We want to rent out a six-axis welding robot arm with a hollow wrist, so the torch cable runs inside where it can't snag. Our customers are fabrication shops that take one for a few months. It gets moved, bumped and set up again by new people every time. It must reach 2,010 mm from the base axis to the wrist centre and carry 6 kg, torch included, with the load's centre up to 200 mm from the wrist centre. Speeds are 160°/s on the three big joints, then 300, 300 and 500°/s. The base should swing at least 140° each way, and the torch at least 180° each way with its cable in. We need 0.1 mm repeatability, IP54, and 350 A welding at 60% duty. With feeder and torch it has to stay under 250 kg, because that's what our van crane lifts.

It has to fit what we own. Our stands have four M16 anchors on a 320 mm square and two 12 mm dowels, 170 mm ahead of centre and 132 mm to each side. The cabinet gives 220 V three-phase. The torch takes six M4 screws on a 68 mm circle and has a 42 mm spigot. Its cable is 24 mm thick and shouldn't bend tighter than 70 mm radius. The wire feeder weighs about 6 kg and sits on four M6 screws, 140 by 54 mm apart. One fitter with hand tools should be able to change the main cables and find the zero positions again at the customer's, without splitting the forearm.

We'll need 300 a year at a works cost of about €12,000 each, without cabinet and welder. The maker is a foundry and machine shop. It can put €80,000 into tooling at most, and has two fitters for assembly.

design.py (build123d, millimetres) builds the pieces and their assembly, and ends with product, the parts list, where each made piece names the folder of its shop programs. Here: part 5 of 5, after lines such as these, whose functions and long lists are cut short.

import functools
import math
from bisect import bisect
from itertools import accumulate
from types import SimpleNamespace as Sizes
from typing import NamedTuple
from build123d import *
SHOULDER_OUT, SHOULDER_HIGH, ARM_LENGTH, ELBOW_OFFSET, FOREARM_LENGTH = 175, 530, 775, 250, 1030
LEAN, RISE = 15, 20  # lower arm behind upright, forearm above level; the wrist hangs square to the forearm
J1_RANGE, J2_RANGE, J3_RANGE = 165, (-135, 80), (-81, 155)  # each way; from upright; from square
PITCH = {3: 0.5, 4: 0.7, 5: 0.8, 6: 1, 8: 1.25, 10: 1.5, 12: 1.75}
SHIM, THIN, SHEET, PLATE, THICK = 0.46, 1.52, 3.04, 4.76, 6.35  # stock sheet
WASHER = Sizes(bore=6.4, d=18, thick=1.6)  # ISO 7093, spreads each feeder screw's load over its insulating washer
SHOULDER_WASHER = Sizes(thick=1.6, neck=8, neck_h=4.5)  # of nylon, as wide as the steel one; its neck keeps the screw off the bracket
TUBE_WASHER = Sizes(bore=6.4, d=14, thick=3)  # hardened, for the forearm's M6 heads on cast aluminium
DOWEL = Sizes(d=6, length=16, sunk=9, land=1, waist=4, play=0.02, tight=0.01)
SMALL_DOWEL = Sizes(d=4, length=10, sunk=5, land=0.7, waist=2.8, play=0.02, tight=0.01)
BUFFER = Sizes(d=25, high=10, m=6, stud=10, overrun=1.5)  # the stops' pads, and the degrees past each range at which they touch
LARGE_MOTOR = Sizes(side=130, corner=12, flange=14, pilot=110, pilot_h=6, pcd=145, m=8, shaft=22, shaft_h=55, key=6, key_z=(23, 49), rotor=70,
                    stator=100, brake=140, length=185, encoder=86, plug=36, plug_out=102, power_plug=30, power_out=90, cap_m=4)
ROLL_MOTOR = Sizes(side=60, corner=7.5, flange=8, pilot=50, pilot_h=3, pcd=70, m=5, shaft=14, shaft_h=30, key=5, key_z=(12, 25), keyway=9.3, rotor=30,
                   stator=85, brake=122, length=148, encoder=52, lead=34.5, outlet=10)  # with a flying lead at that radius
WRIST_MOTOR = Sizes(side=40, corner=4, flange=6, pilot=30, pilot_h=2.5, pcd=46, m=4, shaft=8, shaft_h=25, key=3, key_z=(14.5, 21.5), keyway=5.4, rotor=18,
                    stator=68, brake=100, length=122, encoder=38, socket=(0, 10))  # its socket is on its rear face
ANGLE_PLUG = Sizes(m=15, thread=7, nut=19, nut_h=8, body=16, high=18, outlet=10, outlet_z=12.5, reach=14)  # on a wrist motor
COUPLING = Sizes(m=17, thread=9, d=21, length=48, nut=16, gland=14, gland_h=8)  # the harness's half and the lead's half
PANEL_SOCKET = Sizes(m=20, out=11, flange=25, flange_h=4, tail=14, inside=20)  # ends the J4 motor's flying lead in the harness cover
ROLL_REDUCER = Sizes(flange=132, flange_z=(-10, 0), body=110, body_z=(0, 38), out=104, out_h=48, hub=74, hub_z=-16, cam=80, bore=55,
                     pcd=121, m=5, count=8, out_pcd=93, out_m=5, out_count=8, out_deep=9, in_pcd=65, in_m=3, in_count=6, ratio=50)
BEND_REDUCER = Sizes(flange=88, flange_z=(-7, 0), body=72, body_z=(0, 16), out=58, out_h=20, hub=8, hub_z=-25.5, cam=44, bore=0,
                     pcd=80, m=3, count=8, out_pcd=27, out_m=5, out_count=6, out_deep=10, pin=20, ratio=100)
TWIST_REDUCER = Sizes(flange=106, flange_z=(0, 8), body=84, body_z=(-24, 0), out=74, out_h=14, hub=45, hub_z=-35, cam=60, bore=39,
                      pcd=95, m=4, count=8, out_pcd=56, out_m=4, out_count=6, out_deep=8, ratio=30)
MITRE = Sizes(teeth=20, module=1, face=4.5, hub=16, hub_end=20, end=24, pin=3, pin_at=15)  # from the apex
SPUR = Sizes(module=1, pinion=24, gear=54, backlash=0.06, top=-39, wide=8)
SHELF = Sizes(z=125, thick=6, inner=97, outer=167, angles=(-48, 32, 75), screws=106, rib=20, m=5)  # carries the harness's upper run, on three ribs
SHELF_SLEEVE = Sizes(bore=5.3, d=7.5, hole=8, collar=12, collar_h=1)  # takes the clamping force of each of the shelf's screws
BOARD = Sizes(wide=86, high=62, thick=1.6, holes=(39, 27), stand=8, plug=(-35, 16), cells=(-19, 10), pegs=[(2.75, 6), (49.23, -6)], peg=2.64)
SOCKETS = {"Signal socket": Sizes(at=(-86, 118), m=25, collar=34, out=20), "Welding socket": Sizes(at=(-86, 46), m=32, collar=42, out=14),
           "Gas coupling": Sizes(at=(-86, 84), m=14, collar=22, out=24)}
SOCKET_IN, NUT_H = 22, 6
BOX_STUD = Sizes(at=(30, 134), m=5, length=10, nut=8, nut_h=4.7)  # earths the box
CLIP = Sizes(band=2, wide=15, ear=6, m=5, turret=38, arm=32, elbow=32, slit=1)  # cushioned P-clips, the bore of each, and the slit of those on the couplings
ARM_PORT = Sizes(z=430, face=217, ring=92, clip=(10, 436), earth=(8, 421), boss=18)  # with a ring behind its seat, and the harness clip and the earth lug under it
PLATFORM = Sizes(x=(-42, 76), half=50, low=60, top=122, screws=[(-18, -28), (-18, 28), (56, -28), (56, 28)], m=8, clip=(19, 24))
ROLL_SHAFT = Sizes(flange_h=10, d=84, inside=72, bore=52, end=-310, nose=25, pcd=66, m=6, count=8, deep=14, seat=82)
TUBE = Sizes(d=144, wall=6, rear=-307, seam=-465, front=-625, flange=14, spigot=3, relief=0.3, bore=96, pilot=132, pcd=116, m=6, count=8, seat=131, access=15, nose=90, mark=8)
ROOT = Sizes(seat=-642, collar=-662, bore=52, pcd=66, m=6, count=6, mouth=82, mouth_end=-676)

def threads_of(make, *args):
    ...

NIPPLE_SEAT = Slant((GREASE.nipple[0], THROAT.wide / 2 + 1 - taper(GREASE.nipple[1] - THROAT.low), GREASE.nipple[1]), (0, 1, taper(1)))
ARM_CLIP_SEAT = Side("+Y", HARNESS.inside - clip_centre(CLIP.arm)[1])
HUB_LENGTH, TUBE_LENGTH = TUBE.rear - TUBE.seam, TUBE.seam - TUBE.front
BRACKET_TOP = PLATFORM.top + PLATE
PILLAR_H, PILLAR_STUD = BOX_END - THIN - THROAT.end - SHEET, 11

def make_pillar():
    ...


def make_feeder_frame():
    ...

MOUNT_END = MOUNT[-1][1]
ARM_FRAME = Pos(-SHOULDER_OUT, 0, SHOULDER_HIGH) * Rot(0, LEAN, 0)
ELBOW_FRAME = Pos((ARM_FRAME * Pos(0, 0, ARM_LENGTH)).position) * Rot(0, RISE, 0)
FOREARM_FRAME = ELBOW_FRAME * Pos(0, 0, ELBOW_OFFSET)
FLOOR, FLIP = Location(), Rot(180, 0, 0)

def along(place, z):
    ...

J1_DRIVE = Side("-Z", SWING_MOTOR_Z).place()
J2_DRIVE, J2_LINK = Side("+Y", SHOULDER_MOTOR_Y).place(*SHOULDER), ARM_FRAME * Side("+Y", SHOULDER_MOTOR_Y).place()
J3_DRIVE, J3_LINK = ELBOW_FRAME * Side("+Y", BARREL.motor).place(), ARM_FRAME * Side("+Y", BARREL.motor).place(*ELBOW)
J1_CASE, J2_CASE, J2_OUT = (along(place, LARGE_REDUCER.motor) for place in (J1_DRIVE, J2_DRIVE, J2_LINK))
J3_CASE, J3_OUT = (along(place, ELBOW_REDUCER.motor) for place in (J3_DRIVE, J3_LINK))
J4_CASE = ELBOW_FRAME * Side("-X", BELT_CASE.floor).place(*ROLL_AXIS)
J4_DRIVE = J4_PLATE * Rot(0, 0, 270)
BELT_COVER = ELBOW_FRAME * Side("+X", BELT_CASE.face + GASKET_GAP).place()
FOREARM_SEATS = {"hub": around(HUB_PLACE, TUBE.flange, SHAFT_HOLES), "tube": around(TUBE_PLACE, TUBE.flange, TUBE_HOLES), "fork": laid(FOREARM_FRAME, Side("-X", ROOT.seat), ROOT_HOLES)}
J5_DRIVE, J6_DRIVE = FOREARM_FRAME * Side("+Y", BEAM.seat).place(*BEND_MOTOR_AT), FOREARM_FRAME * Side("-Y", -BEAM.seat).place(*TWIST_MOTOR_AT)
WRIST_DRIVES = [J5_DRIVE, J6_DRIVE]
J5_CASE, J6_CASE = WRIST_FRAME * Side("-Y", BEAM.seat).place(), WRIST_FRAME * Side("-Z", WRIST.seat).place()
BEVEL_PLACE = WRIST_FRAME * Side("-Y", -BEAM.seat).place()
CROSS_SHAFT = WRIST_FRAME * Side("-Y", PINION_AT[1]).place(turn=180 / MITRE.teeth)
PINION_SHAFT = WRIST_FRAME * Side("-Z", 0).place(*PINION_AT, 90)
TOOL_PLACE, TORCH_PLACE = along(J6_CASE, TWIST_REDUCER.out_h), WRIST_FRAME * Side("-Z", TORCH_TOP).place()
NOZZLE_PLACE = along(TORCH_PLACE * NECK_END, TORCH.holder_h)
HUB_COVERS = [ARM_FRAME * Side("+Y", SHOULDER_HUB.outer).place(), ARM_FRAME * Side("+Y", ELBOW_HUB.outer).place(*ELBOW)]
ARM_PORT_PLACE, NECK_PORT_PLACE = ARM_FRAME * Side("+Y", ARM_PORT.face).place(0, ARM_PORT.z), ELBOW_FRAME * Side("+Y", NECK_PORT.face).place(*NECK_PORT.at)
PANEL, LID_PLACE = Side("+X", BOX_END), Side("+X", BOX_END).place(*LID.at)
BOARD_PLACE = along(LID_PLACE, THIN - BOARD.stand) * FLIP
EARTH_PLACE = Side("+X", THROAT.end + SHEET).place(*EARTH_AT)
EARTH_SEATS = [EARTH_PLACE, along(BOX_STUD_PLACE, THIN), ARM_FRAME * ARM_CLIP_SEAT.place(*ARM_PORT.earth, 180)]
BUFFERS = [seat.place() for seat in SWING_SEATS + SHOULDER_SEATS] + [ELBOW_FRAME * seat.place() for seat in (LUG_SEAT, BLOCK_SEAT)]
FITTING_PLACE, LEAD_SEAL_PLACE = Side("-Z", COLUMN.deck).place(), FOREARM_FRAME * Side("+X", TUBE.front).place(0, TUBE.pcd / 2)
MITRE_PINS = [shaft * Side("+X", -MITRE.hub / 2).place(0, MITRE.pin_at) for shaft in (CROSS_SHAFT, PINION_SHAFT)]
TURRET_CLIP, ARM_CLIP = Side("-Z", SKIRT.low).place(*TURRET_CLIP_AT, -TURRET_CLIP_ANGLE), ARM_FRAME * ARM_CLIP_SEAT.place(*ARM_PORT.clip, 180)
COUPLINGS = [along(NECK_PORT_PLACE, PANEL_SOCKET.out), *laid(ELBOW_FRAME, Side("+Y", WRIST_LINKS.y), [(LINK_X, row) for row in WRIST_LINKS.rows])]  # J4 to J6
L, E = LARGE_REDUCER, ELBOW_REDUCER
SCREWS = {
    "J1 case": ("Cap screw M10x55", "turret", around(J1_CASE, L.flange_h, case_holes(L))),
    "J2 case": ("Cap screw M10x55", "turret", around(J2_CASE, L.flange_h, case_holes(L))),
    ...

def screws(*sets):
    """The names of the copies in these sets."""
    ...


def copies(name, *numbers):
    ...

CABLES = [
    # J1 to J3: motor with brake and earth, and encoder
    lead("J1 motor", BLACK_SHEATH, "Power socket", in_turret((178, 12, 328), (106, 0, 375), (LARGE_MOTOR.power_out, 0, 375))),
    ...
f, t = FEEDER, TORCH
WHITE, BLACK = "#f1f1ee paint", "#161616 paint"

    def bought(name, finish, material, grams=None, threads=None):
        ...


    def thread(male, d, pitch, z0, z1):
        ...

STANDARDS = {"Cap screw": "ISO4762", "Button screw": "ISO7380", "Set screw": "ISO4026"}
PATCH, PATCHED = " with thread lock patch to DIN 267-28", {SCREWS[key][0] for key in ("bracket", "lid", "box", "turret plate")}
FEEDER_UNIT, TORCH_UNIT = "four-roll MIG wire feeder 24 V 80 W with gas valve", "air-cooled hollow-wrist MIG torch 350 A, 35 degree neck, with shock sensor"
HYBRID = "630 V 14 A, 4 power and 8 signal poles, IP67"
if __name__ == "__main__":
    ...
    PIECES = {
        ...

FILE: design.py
        "Wrist motor plug": bought("keyed right-angle hybrid plug M15, 630 V 7 A, 4 power and 8 signal poles, IP67", "nickel", "zinc", 30, thread(False, ANGLE_PLUG.m, 1, 1, ANGLE_PLUG.thread)),
        "Lead coupling": bought(f"keyed hybrid cable connector M17, female, {HYBRID}", "nickel", "zinc", 55, thread(False, COUPLING.m, 1, 0, COUPLING.thread + 1)),
        "Lead plug": bought(f"keyed hybrid cable connector M17, male, {HYBRID}", "nickel", "zinc", 55, thread(True, COUPLING.m, 1, 0, -COUPLING.thread)),
        "J4 motor socket": bought(f"keyed hybrid panel connector M17, male, fitted from behind by M20, {HYBRID}", "nickel", "zinc", 40,
                                  thread(True, PANEL_SOCKET.m, 1.5, 0, PANEL_SOCKET.out) + thread(True, COUPLING.m, 1, PANEL_SOCKET.out, PANEL_SOCKET.out + COUPLING.thread)),
        "Harness clamp": bought("cushioned harness clamp, bore 38", "black plastic", "PA6"), "Output washer": bought("hardened washer DIN 7349 10.5 x 25 x 4", "blackened steel", "steel"),
        "Shelf sleeve": bought(f"headed compression limiter for M{SHELF.m}, {SHELF_SLEEVE.d} x {SHELF.thick}", "zinc steel", "steel"),
        "Earth lug": bought("crimp ring terminal M5, 4 mm2", "tin", "copper"), "Lock washer": bought("toothed lock washer DIN 6797 A 5.3", "zinc steel", "steel"),
        "Pillar": bought("hexagon pillar M5, male and female", "zinc steel", "steel", threads=thread(True, 5, PITCH[5], 0, -PILLAR_STUD) + threads_of(make_pillar)),
        "Clinch nut": {"bought": "CLINCH M4"}, "Standoff": {"bought": f"STANDOFF M3x{BOARD.stand}"},
        "Insulating washer": bought(f"nylon shoulder washer M{f.m}, flange {WASHER.d} x {SHOULDER_WASHER.thick}, neck {SHOULDER_WASHER.neck} x {SHOULDER_WASHER.neck_h}", "white plastic", "PA6"),
        "Feeder washer": bought(f"large washer ISO 7093 {WASHER.bore} x {WASHER.d} x {WASHER.thick}", "zinc steel", "steel"),
        "Washer": bought(f"hardened washer {TUBE_WASHER.bore} x {TUBE_WASHER.d} x {TUBE_WASHER.thick}, 45 HRC", "blackened steel", "steel"),
        "Earth stud": {"bought": f"STUD M{BOX_STUD.m}x{BOX_STUD.length}"}, "Earth nut": {"bought": f"ISO4032 M{BOX_STUD.m}"},
        "Power socket": bought("heavy-duty connector size 16B in a bulkhead housing, keyed, 400 V, 9 poles 40 A, 29 poles 10 A and earth", "grey paint", "aluminium", 320),
        **{name: bought(kind, finish, "brass", grams, thread(True, SOCKETS[name].m, 1.5, 0, -SOCKET_IN)) for name, kind, finish, grams in (
            ("Signal socket", "keyed panel socket M25, 40 poles, 60 V 5 A", "nickel", 60),
            ("Welding socket", "insulated welding panel socket 50-70, 400 A", "black plastic", 130), ("Gas coupling", "bulkhead gas coupling for hose 7 x 4", "brass", 35))},
        **{f"Lock nut M{m}": bought(f"lock nut M{m} x 1.5", "nickel", "brass", threads=thread(False, m, 1.5, 0, NUT_H)) for m in [s.m for s in (*SOCKETS.values(), PANEL_SOCKET)]},
        "Feeder frame": bought(FEEDER_UNIT, "#3a3836 plastic", "PA6-GF30", 4200, threads_of(make_feeder_frame)), "Feeder cover": bought(FEEDER_UNIT, "white plastic", "ABS", 180),
        "Feed rolls": bought(FEEDER_UNIT, "blackened steel", "steel", 800), "Feeder connections": bought(FEEDER_UNIT, "brass", "brass", 380),
        "Feeder screw": bought(FEEDER_UNIT, "zinc steel", "steel", threads=thread(True, f.face_m, PITCH[f.face_m], 0, -8)),
        "Feeder motor cap": bought(FEEDER_UNIT, "black plastic", "PA6", 50, thread(True, f.cap_m, PITCH[f.cap_m], 0, -8)),
        "Torch mount": bought(TORCH_UNIT, "black plastic", "PA6-GF30", 850), "Torch neck": bought(TORCH_UNIT, BLACK, "copper", 260), "Nozzle holder": bought(TORCH_UNIT, "brass", "brass", 90),
        "Gas nozzle": bought(TORCH_UNIT, "nickel", "copper", 60), "Contact tip": bought(TORCH_UNIT, "copper", "copper", 20),
        **{f"Dowel {pin.d}x{pin.length}": bought(f"hardened diamond pin {pin.d} x {pin.length}, m6 shank {pin.sunk} long, f7 head", "steel", "steel") for pin in (DOWEL, SMALL_DOWEL)},
        "Dowel 4x16": {"bought": "ISO2338 4x16"},
        **{size: {"bought": f"{STANDARDS[size.rpartition(' ')[0]]} {size.rpartition(' ')[2]}" + PATCH * (size in PATCHED), "finish": "blackened steel"} for size, _, _ in SCREWS.values()}}

    PIECES["Wrist motor encoder"]["threads"] = [{"male": True, "d": ANGLE_PLUG.m, "pitch": 1, "from": [*WRIST_MOTOR.socket, -WRIST_MOTOR.length], "to": [*WRIST_MOTOR.socket, -WRIST_MOTOR.length - ANGLE_PLUG.thread]}]

    def one(*names):
        return [name if name[-1].isdigit() and "-" in name[-3:] else f"{name}-1" for name in names]

    def servo(label, k, parts=("stator", "rotor", "brake", "encoder")):
        return [f"{label} {part}-{k}" for part in parts]

    def rings(label, k=1):
        return [f"{label} {ring} ring-{k}" for ring in ("outer", "inner")]

    FIXED = ("stator", "brake", "encoder")
    FEEDER_PARTS = one("Feeder frame", "Feeder cover", "Feeder connections", "Feeder motor cap", "Feed rolls") + copies("Feeder screw", *range(1, len(f.face_screws) + 1))
    TORCH_PARTS = one("Torch mount", "Torch neck", "Nozzle holder", "Gas nozzle", "Contact tip")
    WASHERS = copies("Washer", *range(1, ROLL_SHAFT.count + TUBE.count + ROOT.count + 1))
    HUB_WASHERS, TUBE_WASHERS, ROOT_WASHERS = WASHERS[:ROLL_SHAFT.count], WASHERS[ROLL_SHAFT.count:-ROOT.count], WASHERS[-ROOT.count:]
    J2_WASHERS, J3_WASHERS = copies("Output washer", *range(1, L.out_count + 1)), copies("Output washer", *range(L.out_count + 1, L.out_count + E.out_count + 1))
    BODIES = {
        "base": one("Base", "Large reducer output-1", "Large reducer face O-ring-1"),
        "turret": one("Turret", "Turret plate", "Cable bush", "Turret harness clip") + copies("Stop buffer", 3, 4) + [c for k in (1, 2) for c in servo("Large motor", k, FIXED) + one(f"Motor flange-{k}", f"Motor O-ring-{k}", f"Large reducer case-{k}", f"Large reducer O-ring-{k}")],
        "lower arm": one("Lower arm", "Large reducer output-2", "Large reducer face O-ring-2", "J3 reducer output", "J3 reducer face O-ring", "Shoulder cover", "Elbow cover", "Access cover", "Arm harness clip")
                     + copies("Grommet", 1, 2) + copies("Dowel 6x16", 2, 3) + one("Lock washer-3", "Earth lug-3") + J2_WASHERS + J3_WASHERS,
        "elbow": one("Elbow housing", "J3 reducer case", "J3 reducer O-ring", "Motor O-ring-3", "Harness cover", "J4 motor socket", "Lock nut M20", "Stop block", "Stop buffer-5", "Stop buffer-6", "J4 motor plate", "J4 belt", "J4 reducer case", "Roll bearing outer ring",
                     "Lip seal", "Belt cover gasket", "Belt cover", "Guard tube", "Feeder bracket", "Feeder insulator", "Elbow harness clip") + servo("Large motor", 3, FIXED) + servo("J4 motor", 1, FIXED) + FEEDER_PARTS + copies("Insulating washer", 1, 2, 3, 4)
                 + copies("Feeder washer", 1, 2, 3, 4) + copies("Lead coupling", 1, 2, 3) + copies("Lead plug", 1, 2) + copies("Coupling clip", 1, 2),
        "forearm": one("Fork", "J4 reducer output", "Roll shaft", "Roll bearing inner ring", "Forearm hub", "Extension tube", "Far side cover", "Near side cover", "J5 belt", "J6 belt", "J5 reducer case", "Bevel housing",
                       "Cheek bearing inner ring", "Bevel shim", "Lead seal") + copies("Dowel 4x10", 1, 2) + copies("Dowel 6x16", 4, 5) + WASHERS + [c for k in (1, 2) for c in servo("Wrist motor", k, FIXED) + one(f"Side gasket-{k}", f"Wrist motor plate-{k}", f"Wrist motor plug-{k}", f"Shaft bearing outer ring-{k}")],
        "wrist": one("Wrist body", "J5 reducer output", "Cheek bearing outer ring", "Sealing cap", "Wrist sleeve", "Wrist liner", "J6 reducer case", "J6 reducer O-ring", "Wrist cover", "Dowel 6x16-6") + copies("Shaft bearing outer ring", 3, 4),
        "flange": one("Tool flange", "Tool flange seal", "J6 reducer output", "Torch insulator", "Dowel 4x10-3", "Dowel 4x16") + TORCH_PARTS,
        "J1 rotor": one("Large motor rotor-1", "Large reducer input gear-1"), "J2 rotor": one("Large motor rotor-2", "Large reducer input gear-2"), "J3 rotor": one("Large motor rotor-3", "J3 reducer input gear"),
        "J4 rotor": one("J4 motor rotor", "J4 motor pulley"), "J4 input": one("J4 wave generator", "J4 pulley"),
        "J5 rotor": one("Wrist motor rotor-1", "Wrist pulley-1"), "J5 input": one("J5 wave generator", "Wrist pulley-2"),
        "J6 rotor": one("Wrist motor rotor-2", "Wrist pulley-3"), "cross shaft": one("Cross shaft", "Mitre gear-1", "Spring pin-1", "Key", "Wrist pulley-4") + copies("Shaft bearing inner ring", 1, 2),
        "pinion shaft": one("Pinion shaft", "Mitre gear-2", "Spring pin-2") + copies("Shaft bearing inner ring", 3, 4), "J6 input": one("J6 wave generator", "Ring gear")}
    for key, (_, body, _) in SCREWS.items():
        BODIES[body] += screws(key)

    def way(place, sign=1):
        return [round(v, 6) for v in Axis(place).direction * sign]

    def spot(place):
        return [round(v, 4) for v in place.position]

    def hinge(name, on, moves, place, sign=1, span=None):
        return {"name": name, "type": "hinge", "on": on, "moves": moves, "at": spot(place), "axis": way(place, sign), **({"range": span} if span else {})}

    def put(names, place, sign=1, travel=40):
        return {"put": names, "from": way(place, sign), "travel": travel}

    def drive_in(*sets, sunk=1):
        return [put(screws(key), SCREWS[key][2][0], 1, int(SCREWS[key][0].rpartition("x")[2]) + sunk) for key in sets]

    def group(name, *steps):
        return {"group": name, "steps": list(steps)}

    def first(*names):
        return {"put": one(*names)}

    def wound(name):  # the belts are endless: each is laid on with its motor slid inward in the slots, and then tensioned
        return {"put": one(name), "in_place": "wound"}

    def cycloid_steps(k, label, n, drive):
        """The reducer and the motor of J1, J2 or J3, from opposite sides. The motor brings the input gear with it; J1's is led in past the shoulder's disc."""
        lift = LARGE_MOTOR.shaft_h + 2
        return [group(f"J{k} reducer", first(*[f"{label} {part}-{n}" for part in ("case", "output")]), {"put": [f"{label} O-ring-{n}"], "in_place": "opened"}, put([f"{label} face O-ring-{n}"], drive)),
                put([f"@J{k} reducer"], drive, 1, 120), *drive_in(f"J{k} case"),
                group(f"J{k} motor", first(*servo("Large motor", k)), {"put": [f"Motor O-ring-{k}"], "in_place": "opened"}, put([f"{label} input gear-{n}"], drive, 1, 60), *drive_in(f"J{k} input")),
                {"put": ["@J1 motor"], "path": [[0, 0, lift], [30, 0, lift + 4], [30, 0, 300]]} if k == 1 else put([f"@J{k} motor"], drive, -1, 200),
                *drive_in(f"J{k} motor", sunk=LARGE_MOTOR.brake)]

    def wrist_motor_steps(k):
        drive, body = WRIST_DRIVES[k - 1], f"J{k + 4} rotor"
        return [group(f"J{k + 4} motor", first(*servo("Wrist motor", k)), put([f"Wrist motor plate-{k}"], drive), *drive_in(f"J{k + 4} motor", sunk=WRIST_MOTOR.brake),
                      put([f"Wrist pulley-{2 * k - 1}"], drive), *drive_in(f"{body} pulley")),
                put([f"@J{k + 4} motor"], drive, 1, 160), *drive_in(f"J{k + 4} plate"), put([f"Wrist motor plug-{k}"], drive, -1), wound(f"J{k + 4} belt")]

    def link_steps(k):
        """A wrist lead's pair is screwed together, the clip is opened over it, and both go onto the belt cover."""
        return [group(f"J{k + 4} coupling", first(f"Lead coupling-{k + 1}"), put([f"Lead plug-{k}"], COUPLINGS[k], -1), put([f"Coupling clip-{k}"], COUPLINGS[k])), put([f"@J{k + 4} coupling"], BELT_COVER)]

    def cover_steps(name, place, key, grommet):
        return [group(key, first(name), {"put": [f"Grommet-{grommet}"], "in_place": "opened"}), put([f"@{key}"], place), *drive_in(key)]

    def washer_step(name, place):
        """In along the forearm's axis, and aside onto its seat."""
        middle = (FOREARM_FRAME * Pos(ROOT.seat, 0, 0)).position - place.position
        return {"put": [name], "path": [[round(v, 2) for v in middle + Axis(place).direction * out] for out in (10, FOREARM_LENGTH / 2)]}

    def buffers(*numbers):
        return [put([f"Stop buffer-{k}"], BUFFERS[k - 1], 1, BUFFER.stud + 2) for k in numbers]

    def hand_hole_step(name, seat=EARTH_SEATS[2], aside=0):
        """In by the arm's hand hole, with its screw hole so far from the middle, and across onto its seat."""
        across = (ARM_FRAME * ARM_CLIP_SEAT.place(aside, ARM_PORT.z)).position - seat.position
        return {"put": [name], "path": [way(seat, 12), [round(v, 2) for v in across], way(seat, 100)]}

    def slot_step(names, aside):
        """Down into the wrist's slot for the conduit, and along the J5 axis into a cheek."""
        return {"put": names, "path": [way(BEVEL_PLACE, aside), way(J6_CASE, -100)]}

    mitre_out = [way(PINION_SHAFT, -MITRE.pin_at), way(BEVEL_PLACE, 80)]
    ORDER = [
        group("turret", first("Turret"), put(["Motor flange-1"], J1_DRIVE, 1, 100), *cycloid_steps(1, "Large reducer", 1, J1_DRIVE), put(["Motor flange-2"], J2_DRIVE, 1, 100),
              *cycloid_steps(2, "Large reducer", 2, J2_DRIVE), *drive_in("J1 plugs", "J2 plugs"), put(one("Cable bush", "Turret harness clip"), J1_DRIVE), *drive_in("turret clip"), *buffers(3, 4),
              put(["Turret plate-1"], J2_DRIVE, -1), *drive_in("turret plate")),
        group("column", first("Base"), put(["Dowel 6x16-1"], FLOOR), put(["Harness clamp-1"], FLOOR, 1, 200), *drive_in("clamp"), put(["Cable shelf-1"], FLOOR, 1, 80),
              put(copies("Shelf sleeve", 1, 2, 3), FLOOR, 1, 80), *drive_in("shelf"),
              *buffers(1, 2), put(["Tube fitting-1"], FITTING_PLACE, 1, 150), put(["Grease nipple-1"], NIPPLE_SEAT.place()), put(["@turret"], FLOOR, 1, 100), *drive_in("J1 output")),
        {"put": ["@column"]},
        group("lower arm", first("Lower arm"), put(copies("Dowel 6x16", 2, 3), J2_DRIVE, -1), *drive_in("grease plugs", sunk=80), *map(hand_hole_step, ("Lock washer-3", "Earth lug-3")),
              *drive_in("arm earth", sunk=90), hand_hole_step("Arm harness clip-1", ARM_CLIP, CLIP.arm / 2 + CLIP.band), *drive_in("arm clip", sunk=90)),
        put(["@lower arm"], J2_DRIVE, 1, 80), put(J2_WASHERS, J2_DRIVE, 1, 80), *drive_in("J2 output"),
        # The nest grips the roll shaft's barrel, so the bearing is pressed on without load on the reducer.
        group("roll drive", first("Roll shaft"), put(["Dowel 4x10-1"], J4_CASE), put(["Dowel 4x10-2"], J4_CASE, -1),
              put(one("J4 reducer case", "J4 reducer output", "J4 wave generator"), J4_CASE, -1), *drive_in("J4 output"),
              put(rings("Roll bearing"), J4_CASE), put(["J4 pulley-1"], J4_CASE, -1), *drive_in("J4 pulley")),
        group("J4 motor", first(*servo("J4 motor", 1)), put(["J4 motor plate-1"], J4_DRIVE), *drive_in("J4 motor", sunk=ROLL_MOTOR.brake), put(["J4 motor pulley-1"], J4_DRIVE), *drive_in("J4 motor pulley")),
        group("elbow", first("Elbow housing"), *buffers(5), *drive_in("J3 plug"), *cycloid_steps(3, "J3 reducer", 1, J3_DRIVE),
              put(["@roll drive"], J4_CASE, -1, 220), *drive_in("J4 case"), put(["Lip seal-1"], J4_CASE),
              put(["@J4 motor"], J4_DRIVE, 1, 200), *drive_in("J4 plate"), wound("J4 belt"), put(["Belt cover gasket-1"], BELT_COVER), put(["Belt cover-1"], BELT_COVER), *drive_in("belt cover"),
              put(["Guard tube-1"], BELT_COVER, 1, 100), *drive_in("guard"),
              group("harness cover", first("Harness cover"), put(["J4 motor socket-1"], NECK_PORT_PLACE, -1), put(["Lock nut M20-1"], NECK_PORT_PLACE)), put(["@harness cover"], NECK_PORT_PLACE), *drive_in("harness cover"),
              put(["Stop block-1"], ELBOW_FRAME), *drive_in("stop block"), *buffers(6)),
        put(["@elbow"], J3_DRIVE, -1, 120), put(J3_WASHERS, J3_DRIVE, 1, 90), *drive_in("J3 output"),
        group("hub", first("Forearm hub"), put(["Dowel 6x16-4"], J4_CASE)), put(["@hub"], J4_CASE), put(HUB_WASHERS, J4_CASE, 1, HUB_LENGTH), *drive_in("hub"),
        group("tube", first("Extension tube"), put(["Dowel 6x16-5"], J4_CASE)), put(["@tube"], J4_CASE), put(TUBE_WASHERS, J4_CASE, 1, TUBE_LENGTH), *drive_in("tube"),
        group("fork", first("Fork"), put(["Lead seal-1"], LEAD_SEAL_PLACE)), put(["@fork"], J4_CASE), *map(washer_step, ROOT_WASHERS, FOREARM_SEATS["fork"]), *drive_in("fork"),
        group("wrist", first("Wrist body"), put(["Dowel 6x16-6"], J5_DRIVE), put(["Wrist sleeve-1"], J6_CASE, 1, 80),
              put(rings("Shaft bearing", 3), J6_CASE, 1, 80), put(rings("Shaft bearing", 4), J6_CASE, 1, 80), *drive_in("keepers"), put(rings("Cheek bearing"), BEVEL_PLACE)),
        put(["@wrist"], J4_CASE, 1, 150),
        group("bend drive", first("J5 reducer case", "J5 reducer output", "J5 wave generator"), put(["Wrist pulley-2"], J5_DRIVE), *drive_in("J5 input pulley")),
        put(["@bend drive"], J5_CASE, -1, 60), *drive_in("J5 case"), slot_step(screws("J5 output"), 22),
        # The mitre gear and its pin pass the cheek bearing's bore. An anvil backs the hub through the cap's bore while it is pinned, so the cap comes last.
        {"put": ["Mitre gear-2"], "path": mitre_out}, put(["Pinion shaft-1"], J6_CASE, 1, 100), put(["Spring pin-2"], MITRE_PINS[1], 1, 80), slot_step(["Sealing cap-1"], -12),
        group("cross shaft", first("Cross shaft"), put(["Mitre gear-1"], CROSS_SHAFT, -1), put(["Spring pin-1"], MITRE_PINS[0])),
        group("bevel drive", first("Bevel housing"), put(rings("Shaft bearing", 1), BEVEL_PLACE, -1), put(rings("Shaft bearing", 2), BEVEL_PLACE),
              put(["@cross shaft"], BEVEL_PLACE, -1, 60), put(["Key-1"], MITRE_PINS[0]), put(["Wrist pulley-4"], BEVEL_PLACE), *drive_in("cross shaft pulley"), put(["Bevel shim-1"], BEVEL_PLACE, -1)),
        put(["@bevel drive"], BEVEL_PLACE, 1, 60), *drive_in("bevel housing"),

        # The hollow input is held on an expanding mandrel while the ring gear is pressed on, which keeps the force off the reducer's bearings.
        group("twist drive", first("J6 reducer case", "J6 reducer output", "J6 wave generator"), put(["Ring gear-1"], J6_CASE, -1), {"put": ["J6 reducer O-ring-1"], "in_place": "opened"}),
        put(["@twist drive"], J6_CASE, 1, 70), *drive_in("J6 case"), put(["Wrist liner-1"], J6_CASE, 1, 80),
        group("tool flange", first("Tool flange"), put(one("Tool flange seal", "Dowel 4x10-3"), J6_CASE, -1), put(["Dowel 4x16-1"], J6_CASE)),
        put(["@tool flange"], J6_CASE), *drive_in("J6 output"), put(["Wrist cover-1"], J6_CASE), *drive_in("wrist cover"),
        *wrist_motor_steps(1), *wrist_motor_steps(2),
        put(["Side gasket-1"], J5_DRIVE), put(["Far side cover-1"], J5_DRIVE), *drive_in("far cover"), put(["Side gasket-2"], J6_DRIVE), put(["Near side cover-1"], J6_DRIVE), *drive_in("near cover"),
        *cover_steps("Shoulder cover", HUB_COVERS[0], "shoulder cover", 1), *cover_steps("Elbow cover", HUB_COVERS[1], "elbow cover", 2), put(["Access cover-1"], ARM_PORT_PLACE), *drive_in("access cover"),
        group("box", first("Connector box"), put(copies("Clinch nut", *range(1, 9)), LID_PLACE, -1), put(["Earth stud-1"], LID_PLACE), put(one("Power socket", *SOCKETS), LID_PLACE), *drive_in("power socket"),
              put(one("Lock nut M32", "Lock nut M25", "Lock nut M14"), LID_PLACE, -1), *[put([name], LID_PLACE, -1) for name in ("Lock washer-2", "Earth lug-2", "Earth nut-1")]),
        group("bulkhead", first("Bulkhead"), *[{"put": [f"Grommet-{k}"], "in_place": "opened"} for k in (3, 4)]), put(["@bulkhead"], LID_PLACE), put(copies("Pillar", 1, 2, 3, 4), LID_PLACE),
        put(["Lock washer-1"], EARTH_PLACE), put(["Earth lug-1"], EARTH_PLACE), *drive_in("earth"), put(["@box"], LID_PLACE, 1, 100), *drive_in("box"),
        group("battery", first("Battery lid"), put(copies("Standoff", 1, 2, 3, 4), LID_PLACE), put(["Battery board-1"], BOARD_PLACE), *drive_in("board")), put(["@battery"], LID_PLACE), *drive_in("lid"),
        put(["Lead coupling-1"], NECK_PORT_PLACE), *link_steps(1), *link_steps(2), *drive_in("coupling clips"),
        put(["Feeder bracket-1"], ELBOW_FRAME), *drive_in("bracket"), put(["Elbow harness clip-1"], ELBOW_FRAME), *drive_in("elbow clip"),
        put(["Feeder insulator-1"], ELBOW_FRAME), put(FEEDER_PARTS, ELBOW_FRAME),
        *[put(copies(name, 1, 2, 3, 4), ELBOW_FRAME, -1, BRACKET_TOP) for name in ("Insulating washer", "Feeder washer")], *drive_in("feeder", sunk=PLATFORM.top),
        put(["Torch insulator-1"], J6_CASE), put(TORCH_PARTS, J6_CASE), *drive_in("torch", sunk=MOUNT_END)]

    PRESSED = [("Dowel 6x16-1", "Base"), ("Dowel 6x16-2", "Lower arm"), ("Dowel 6x16-3", "Lower arm"), ("Dowel 6x16-4", "Forearm hub"), ("Dowel 6x16-5", "Extension tube"),
               ("Dowel 6x16-6", "Wrist body"), ("Dowel 4x10-1", "Roll shaft"), ("Dowel 4x10-2", "Roll shaft"), ("Dowel 4x10-3", "Tool flange"), ("Dowel 4x16", "Tool flange"),
               ("Spring pin-1", "Cross shaft"), ("Spring pin-2", "Pinion shaft"), ("Lead seal", "Fork"), ("Roll bearing inner ring", "Roll shaft"), ("Lip seal", "Elbow housing"), ("Cable bush", "Turret"),
               ("Cheek bearing outer ring", "Wrist body"), ("Tool flange seal", "Tool flange"), ("Sealing cap", "Wrist body"), ("Wrist sleeve", "Wrist body"), ("Wrist liner", "Wrist sleeve"), ("Ring gear", "J6 wave generator"),
               *[(f"Shaft bearing outer ring-{k}", "Bevel housing" if k < 3 else "Wrist body") for k in (1, 2, 3, 4)],
               ("Earth stud", "Connector box"), *[(f"Clinch nut-{k}", "Connector box") for k in range(1, 9)], *[(f"Standoff-{k}", "Battery lid") for k in (1, 2, 3, 4)]]
    ELBOW_DRAWN = RISE - LEAN
    SEAM = [{f"J{k}": angle for k, angle in enumerate(pose, 1)} for pose in
            ((-27.6, -46.6, -4.9, -10.3, 39.2, -5.5), (-14.7, -36.6, -18.2, -5.6, 40.5, -3), (0, -33.2, -22.5, 0, 40.6, 0), (14.7, -36.6, -18.2, 5.6, 40.5, 3), (27.6, -46.6, -4.9, 10.3, 39.2, 5.5))]

    product = {
        "name": "Six-axis hollow-wrist arc welding robot",
        "yearly": 300,
        "pieces": PIECES,
        "bodies": BODIES,
        "joins": [[*one(*pair), "press"] for pair in PRESSED] + [[f"Grommet-{k}", f"{plate}-1", "snap"] for k, plate in enumerate(("Shoulder cover", "Elbow cover", "Bulkhead", "Bulkhead"), 1)]
                 + [[f"Coupling clip-{k}", f"Lead coupling-{k + 1}", "clamp"] for k in (1, 2)],
        "joints": [
            hinge("J1", "base", "turret", J1_CASE, -1, [-J1_RANGE, J1_RANGE]),
            hinge("J2", "turret", "lower arm", J2_CASE, 1, [angle - LEAN for angle in J2_RANGE]),
            hinge("J3", "lower arm", "elbow", J3_CASE, 1, [angle - ELBOW_DRAWN for angle in J3_RANGE]),
            hinge("J4", "elbow", "forearm", J4_CASE, 1, [-180, 180]),
            hinge("J5", "forearm", "wrist", J5_CASE, -1, [90 - 130, 90 + 130]),
            hinge("J6", "wrist", "flange", J6_CASE, 1, [-360, 360]),  # with the torch's conduit in, the controller keeps it within 220 each way
            hinge("J1 rotor", "turret", "J1 rotor", J1_DRIVE, -1), hinge("J2 rotor", "turret", "J2 rotor", J2_DRIVE), hinge("J3 rotor", "elbow", "J3 rotor", J3_DRIVE),
            hinge("J4 input", "elbow", "J4 input", J4_CASE), hinge("J4 rotor", "elbow", "J4 rotor", J4_DRIVE, -1),
            hinge("J5 input", "forearm", "J5 input", J5_CASE, -1), hinge("J5 rotor", "forearm", "J5 rotor", J5_DRIVE),
            hinge("J6 input", "wrist", "J6 input", J6_CASE), hinge("pinion shaft", "wrist", "pinion shaft", PINION_SHAFT),
            # The cross shaft's bearings are in the fork. Its turn is counted from the wrist, where the mitre gears mesh, and J6's drive names J5
            hinge("cross shaft", "wrist", "cross shaft", CROSS_SHAFT), hinge("J6 rotor", "forearm", "J6 rotor", J6_DRIVE)],
        "couples": [
            {"follows": "J1 rotor", "drive": "J1", "ratio": -L.ratio, "between": one("Large reducer input gear-1", "Large reducer output-1"), "unit": True},
            {"follows": "J2 rotor", "drive": "J2", "ratio": L.ratio, "between": one("Large reducer input gear-2", "Large reducer output-2"), "unit": True},
            {"follows": "J3 rotor", "drive": "J3", "ratio": -E.ratio, "between": one("J3 reducer input gear", "J3 reducer output"), "unit": True},
            *[{"follows": f"J{k} input", "drive": f"J{k}", "ratio": -unit.ratio, "between": one(f"J{k} wave generator", f"J{k} reducer output"), "unit": True}
              for k, unit in ((4, ROLL_REDUCER), (5, BEND_REDUCER), (6, TWIST_REDUCER))],
            {"follows": "J4 rotor", "drive": "J4 input", "between": one("J4 motor pulley", "J4 pulley"), "belt": "J4 belt-1"},
            {"follows": "J5 rotor", "drive": "J5 input", "between": copies("Wrist pulley", 1, 2), "belt": "J5 belt-1"},
            {"follows": "pinion shaft", "drive": "J6 input", "ratio": -SPUR.gear / SPUR.pinion, "between": one("Pinion shaft", "Ring gear")},
            {"follows": "cross shaft", "drive": "pinion shaft", "ratio": -1, "between": copies("Mitre gear", 1, 2)},
            {"follows": "J6 rotor", "drive": "cross shaft", "between": copies("Wrist pulley", 3, 4), "belt": "J6 belt-1"}],
        "drives": [
            {"joint": "J1", "by": servo("Large motor", 1)[:2], "rated": 900, "peak": 2400, "speed": 160, "brake": True},
            {"joint": "J2", "by": servo("Large motor", 2)[:2], "rated": 900, "peak": 2400, "speed": 160, "brake": True},
            {"joint": "J3", "by": servo("Large motor", 3)[:2], "rated": 412, "peak": 1029, "speed": 160, "brake": True},
            {"joint": "J4", "by": servo("J4 motor", 1)[:2], "rated": 43, "peak": 92, "speed": 300, "brake": True},
            {"joint": "J5", "by": servo("Wrist motor", 1)[:2], "rated": 28, "peak": 57, "speed": 300, "brake": True},
            {"joint": "J6", "by": servo("Wrist motor", 2)[:2], "rated": 15, "peak": 25, "speed": 500, "brake": True, "with": "J5"}],
        "tools": [{"on": "Tool flange-1", "at": spot(along(TORCH_PLACE, -SHEET)), "payload_kg": 6}],
        "cables": CABLES,
        "order": ORDER,
        "show": [{"move": SEAM[0], "seconds": 1.4}, *[{"move": pose, "seconds": 0.6, "steady": True} for pose in SEAM[1:]],
                 {"move": {"J1": 140, "J2": -5, "J3": -10, "J4": -90, "J5": 110, "J6": 180}, "seconds": 1.4},
                 {"move": {"J1": 0, "J2": 0, "J3": 0, "J4": 0, "J5": 0, "J6": 0}, "seconds": 1.5}],
        "stands": False,
        "mounted": ["Base-1"],
        "spec": {"grams": 205000,
                 "volts": 220,
                 "ip": 54,  # the flat covers, the lid and the box's seams are bedded in liquid gasket, which is not drawn
                 "flows": [{"of": "argon", "bar": 0.2, "bore": 2, "in": spot(along(TORCH_PLACE, MOUNT_END / 2)), "out": spot(NOZZLE_PLACE * Pos(t.tip / 2 + 2.5, 0, t.nozzle_h / 2))}]},
    }
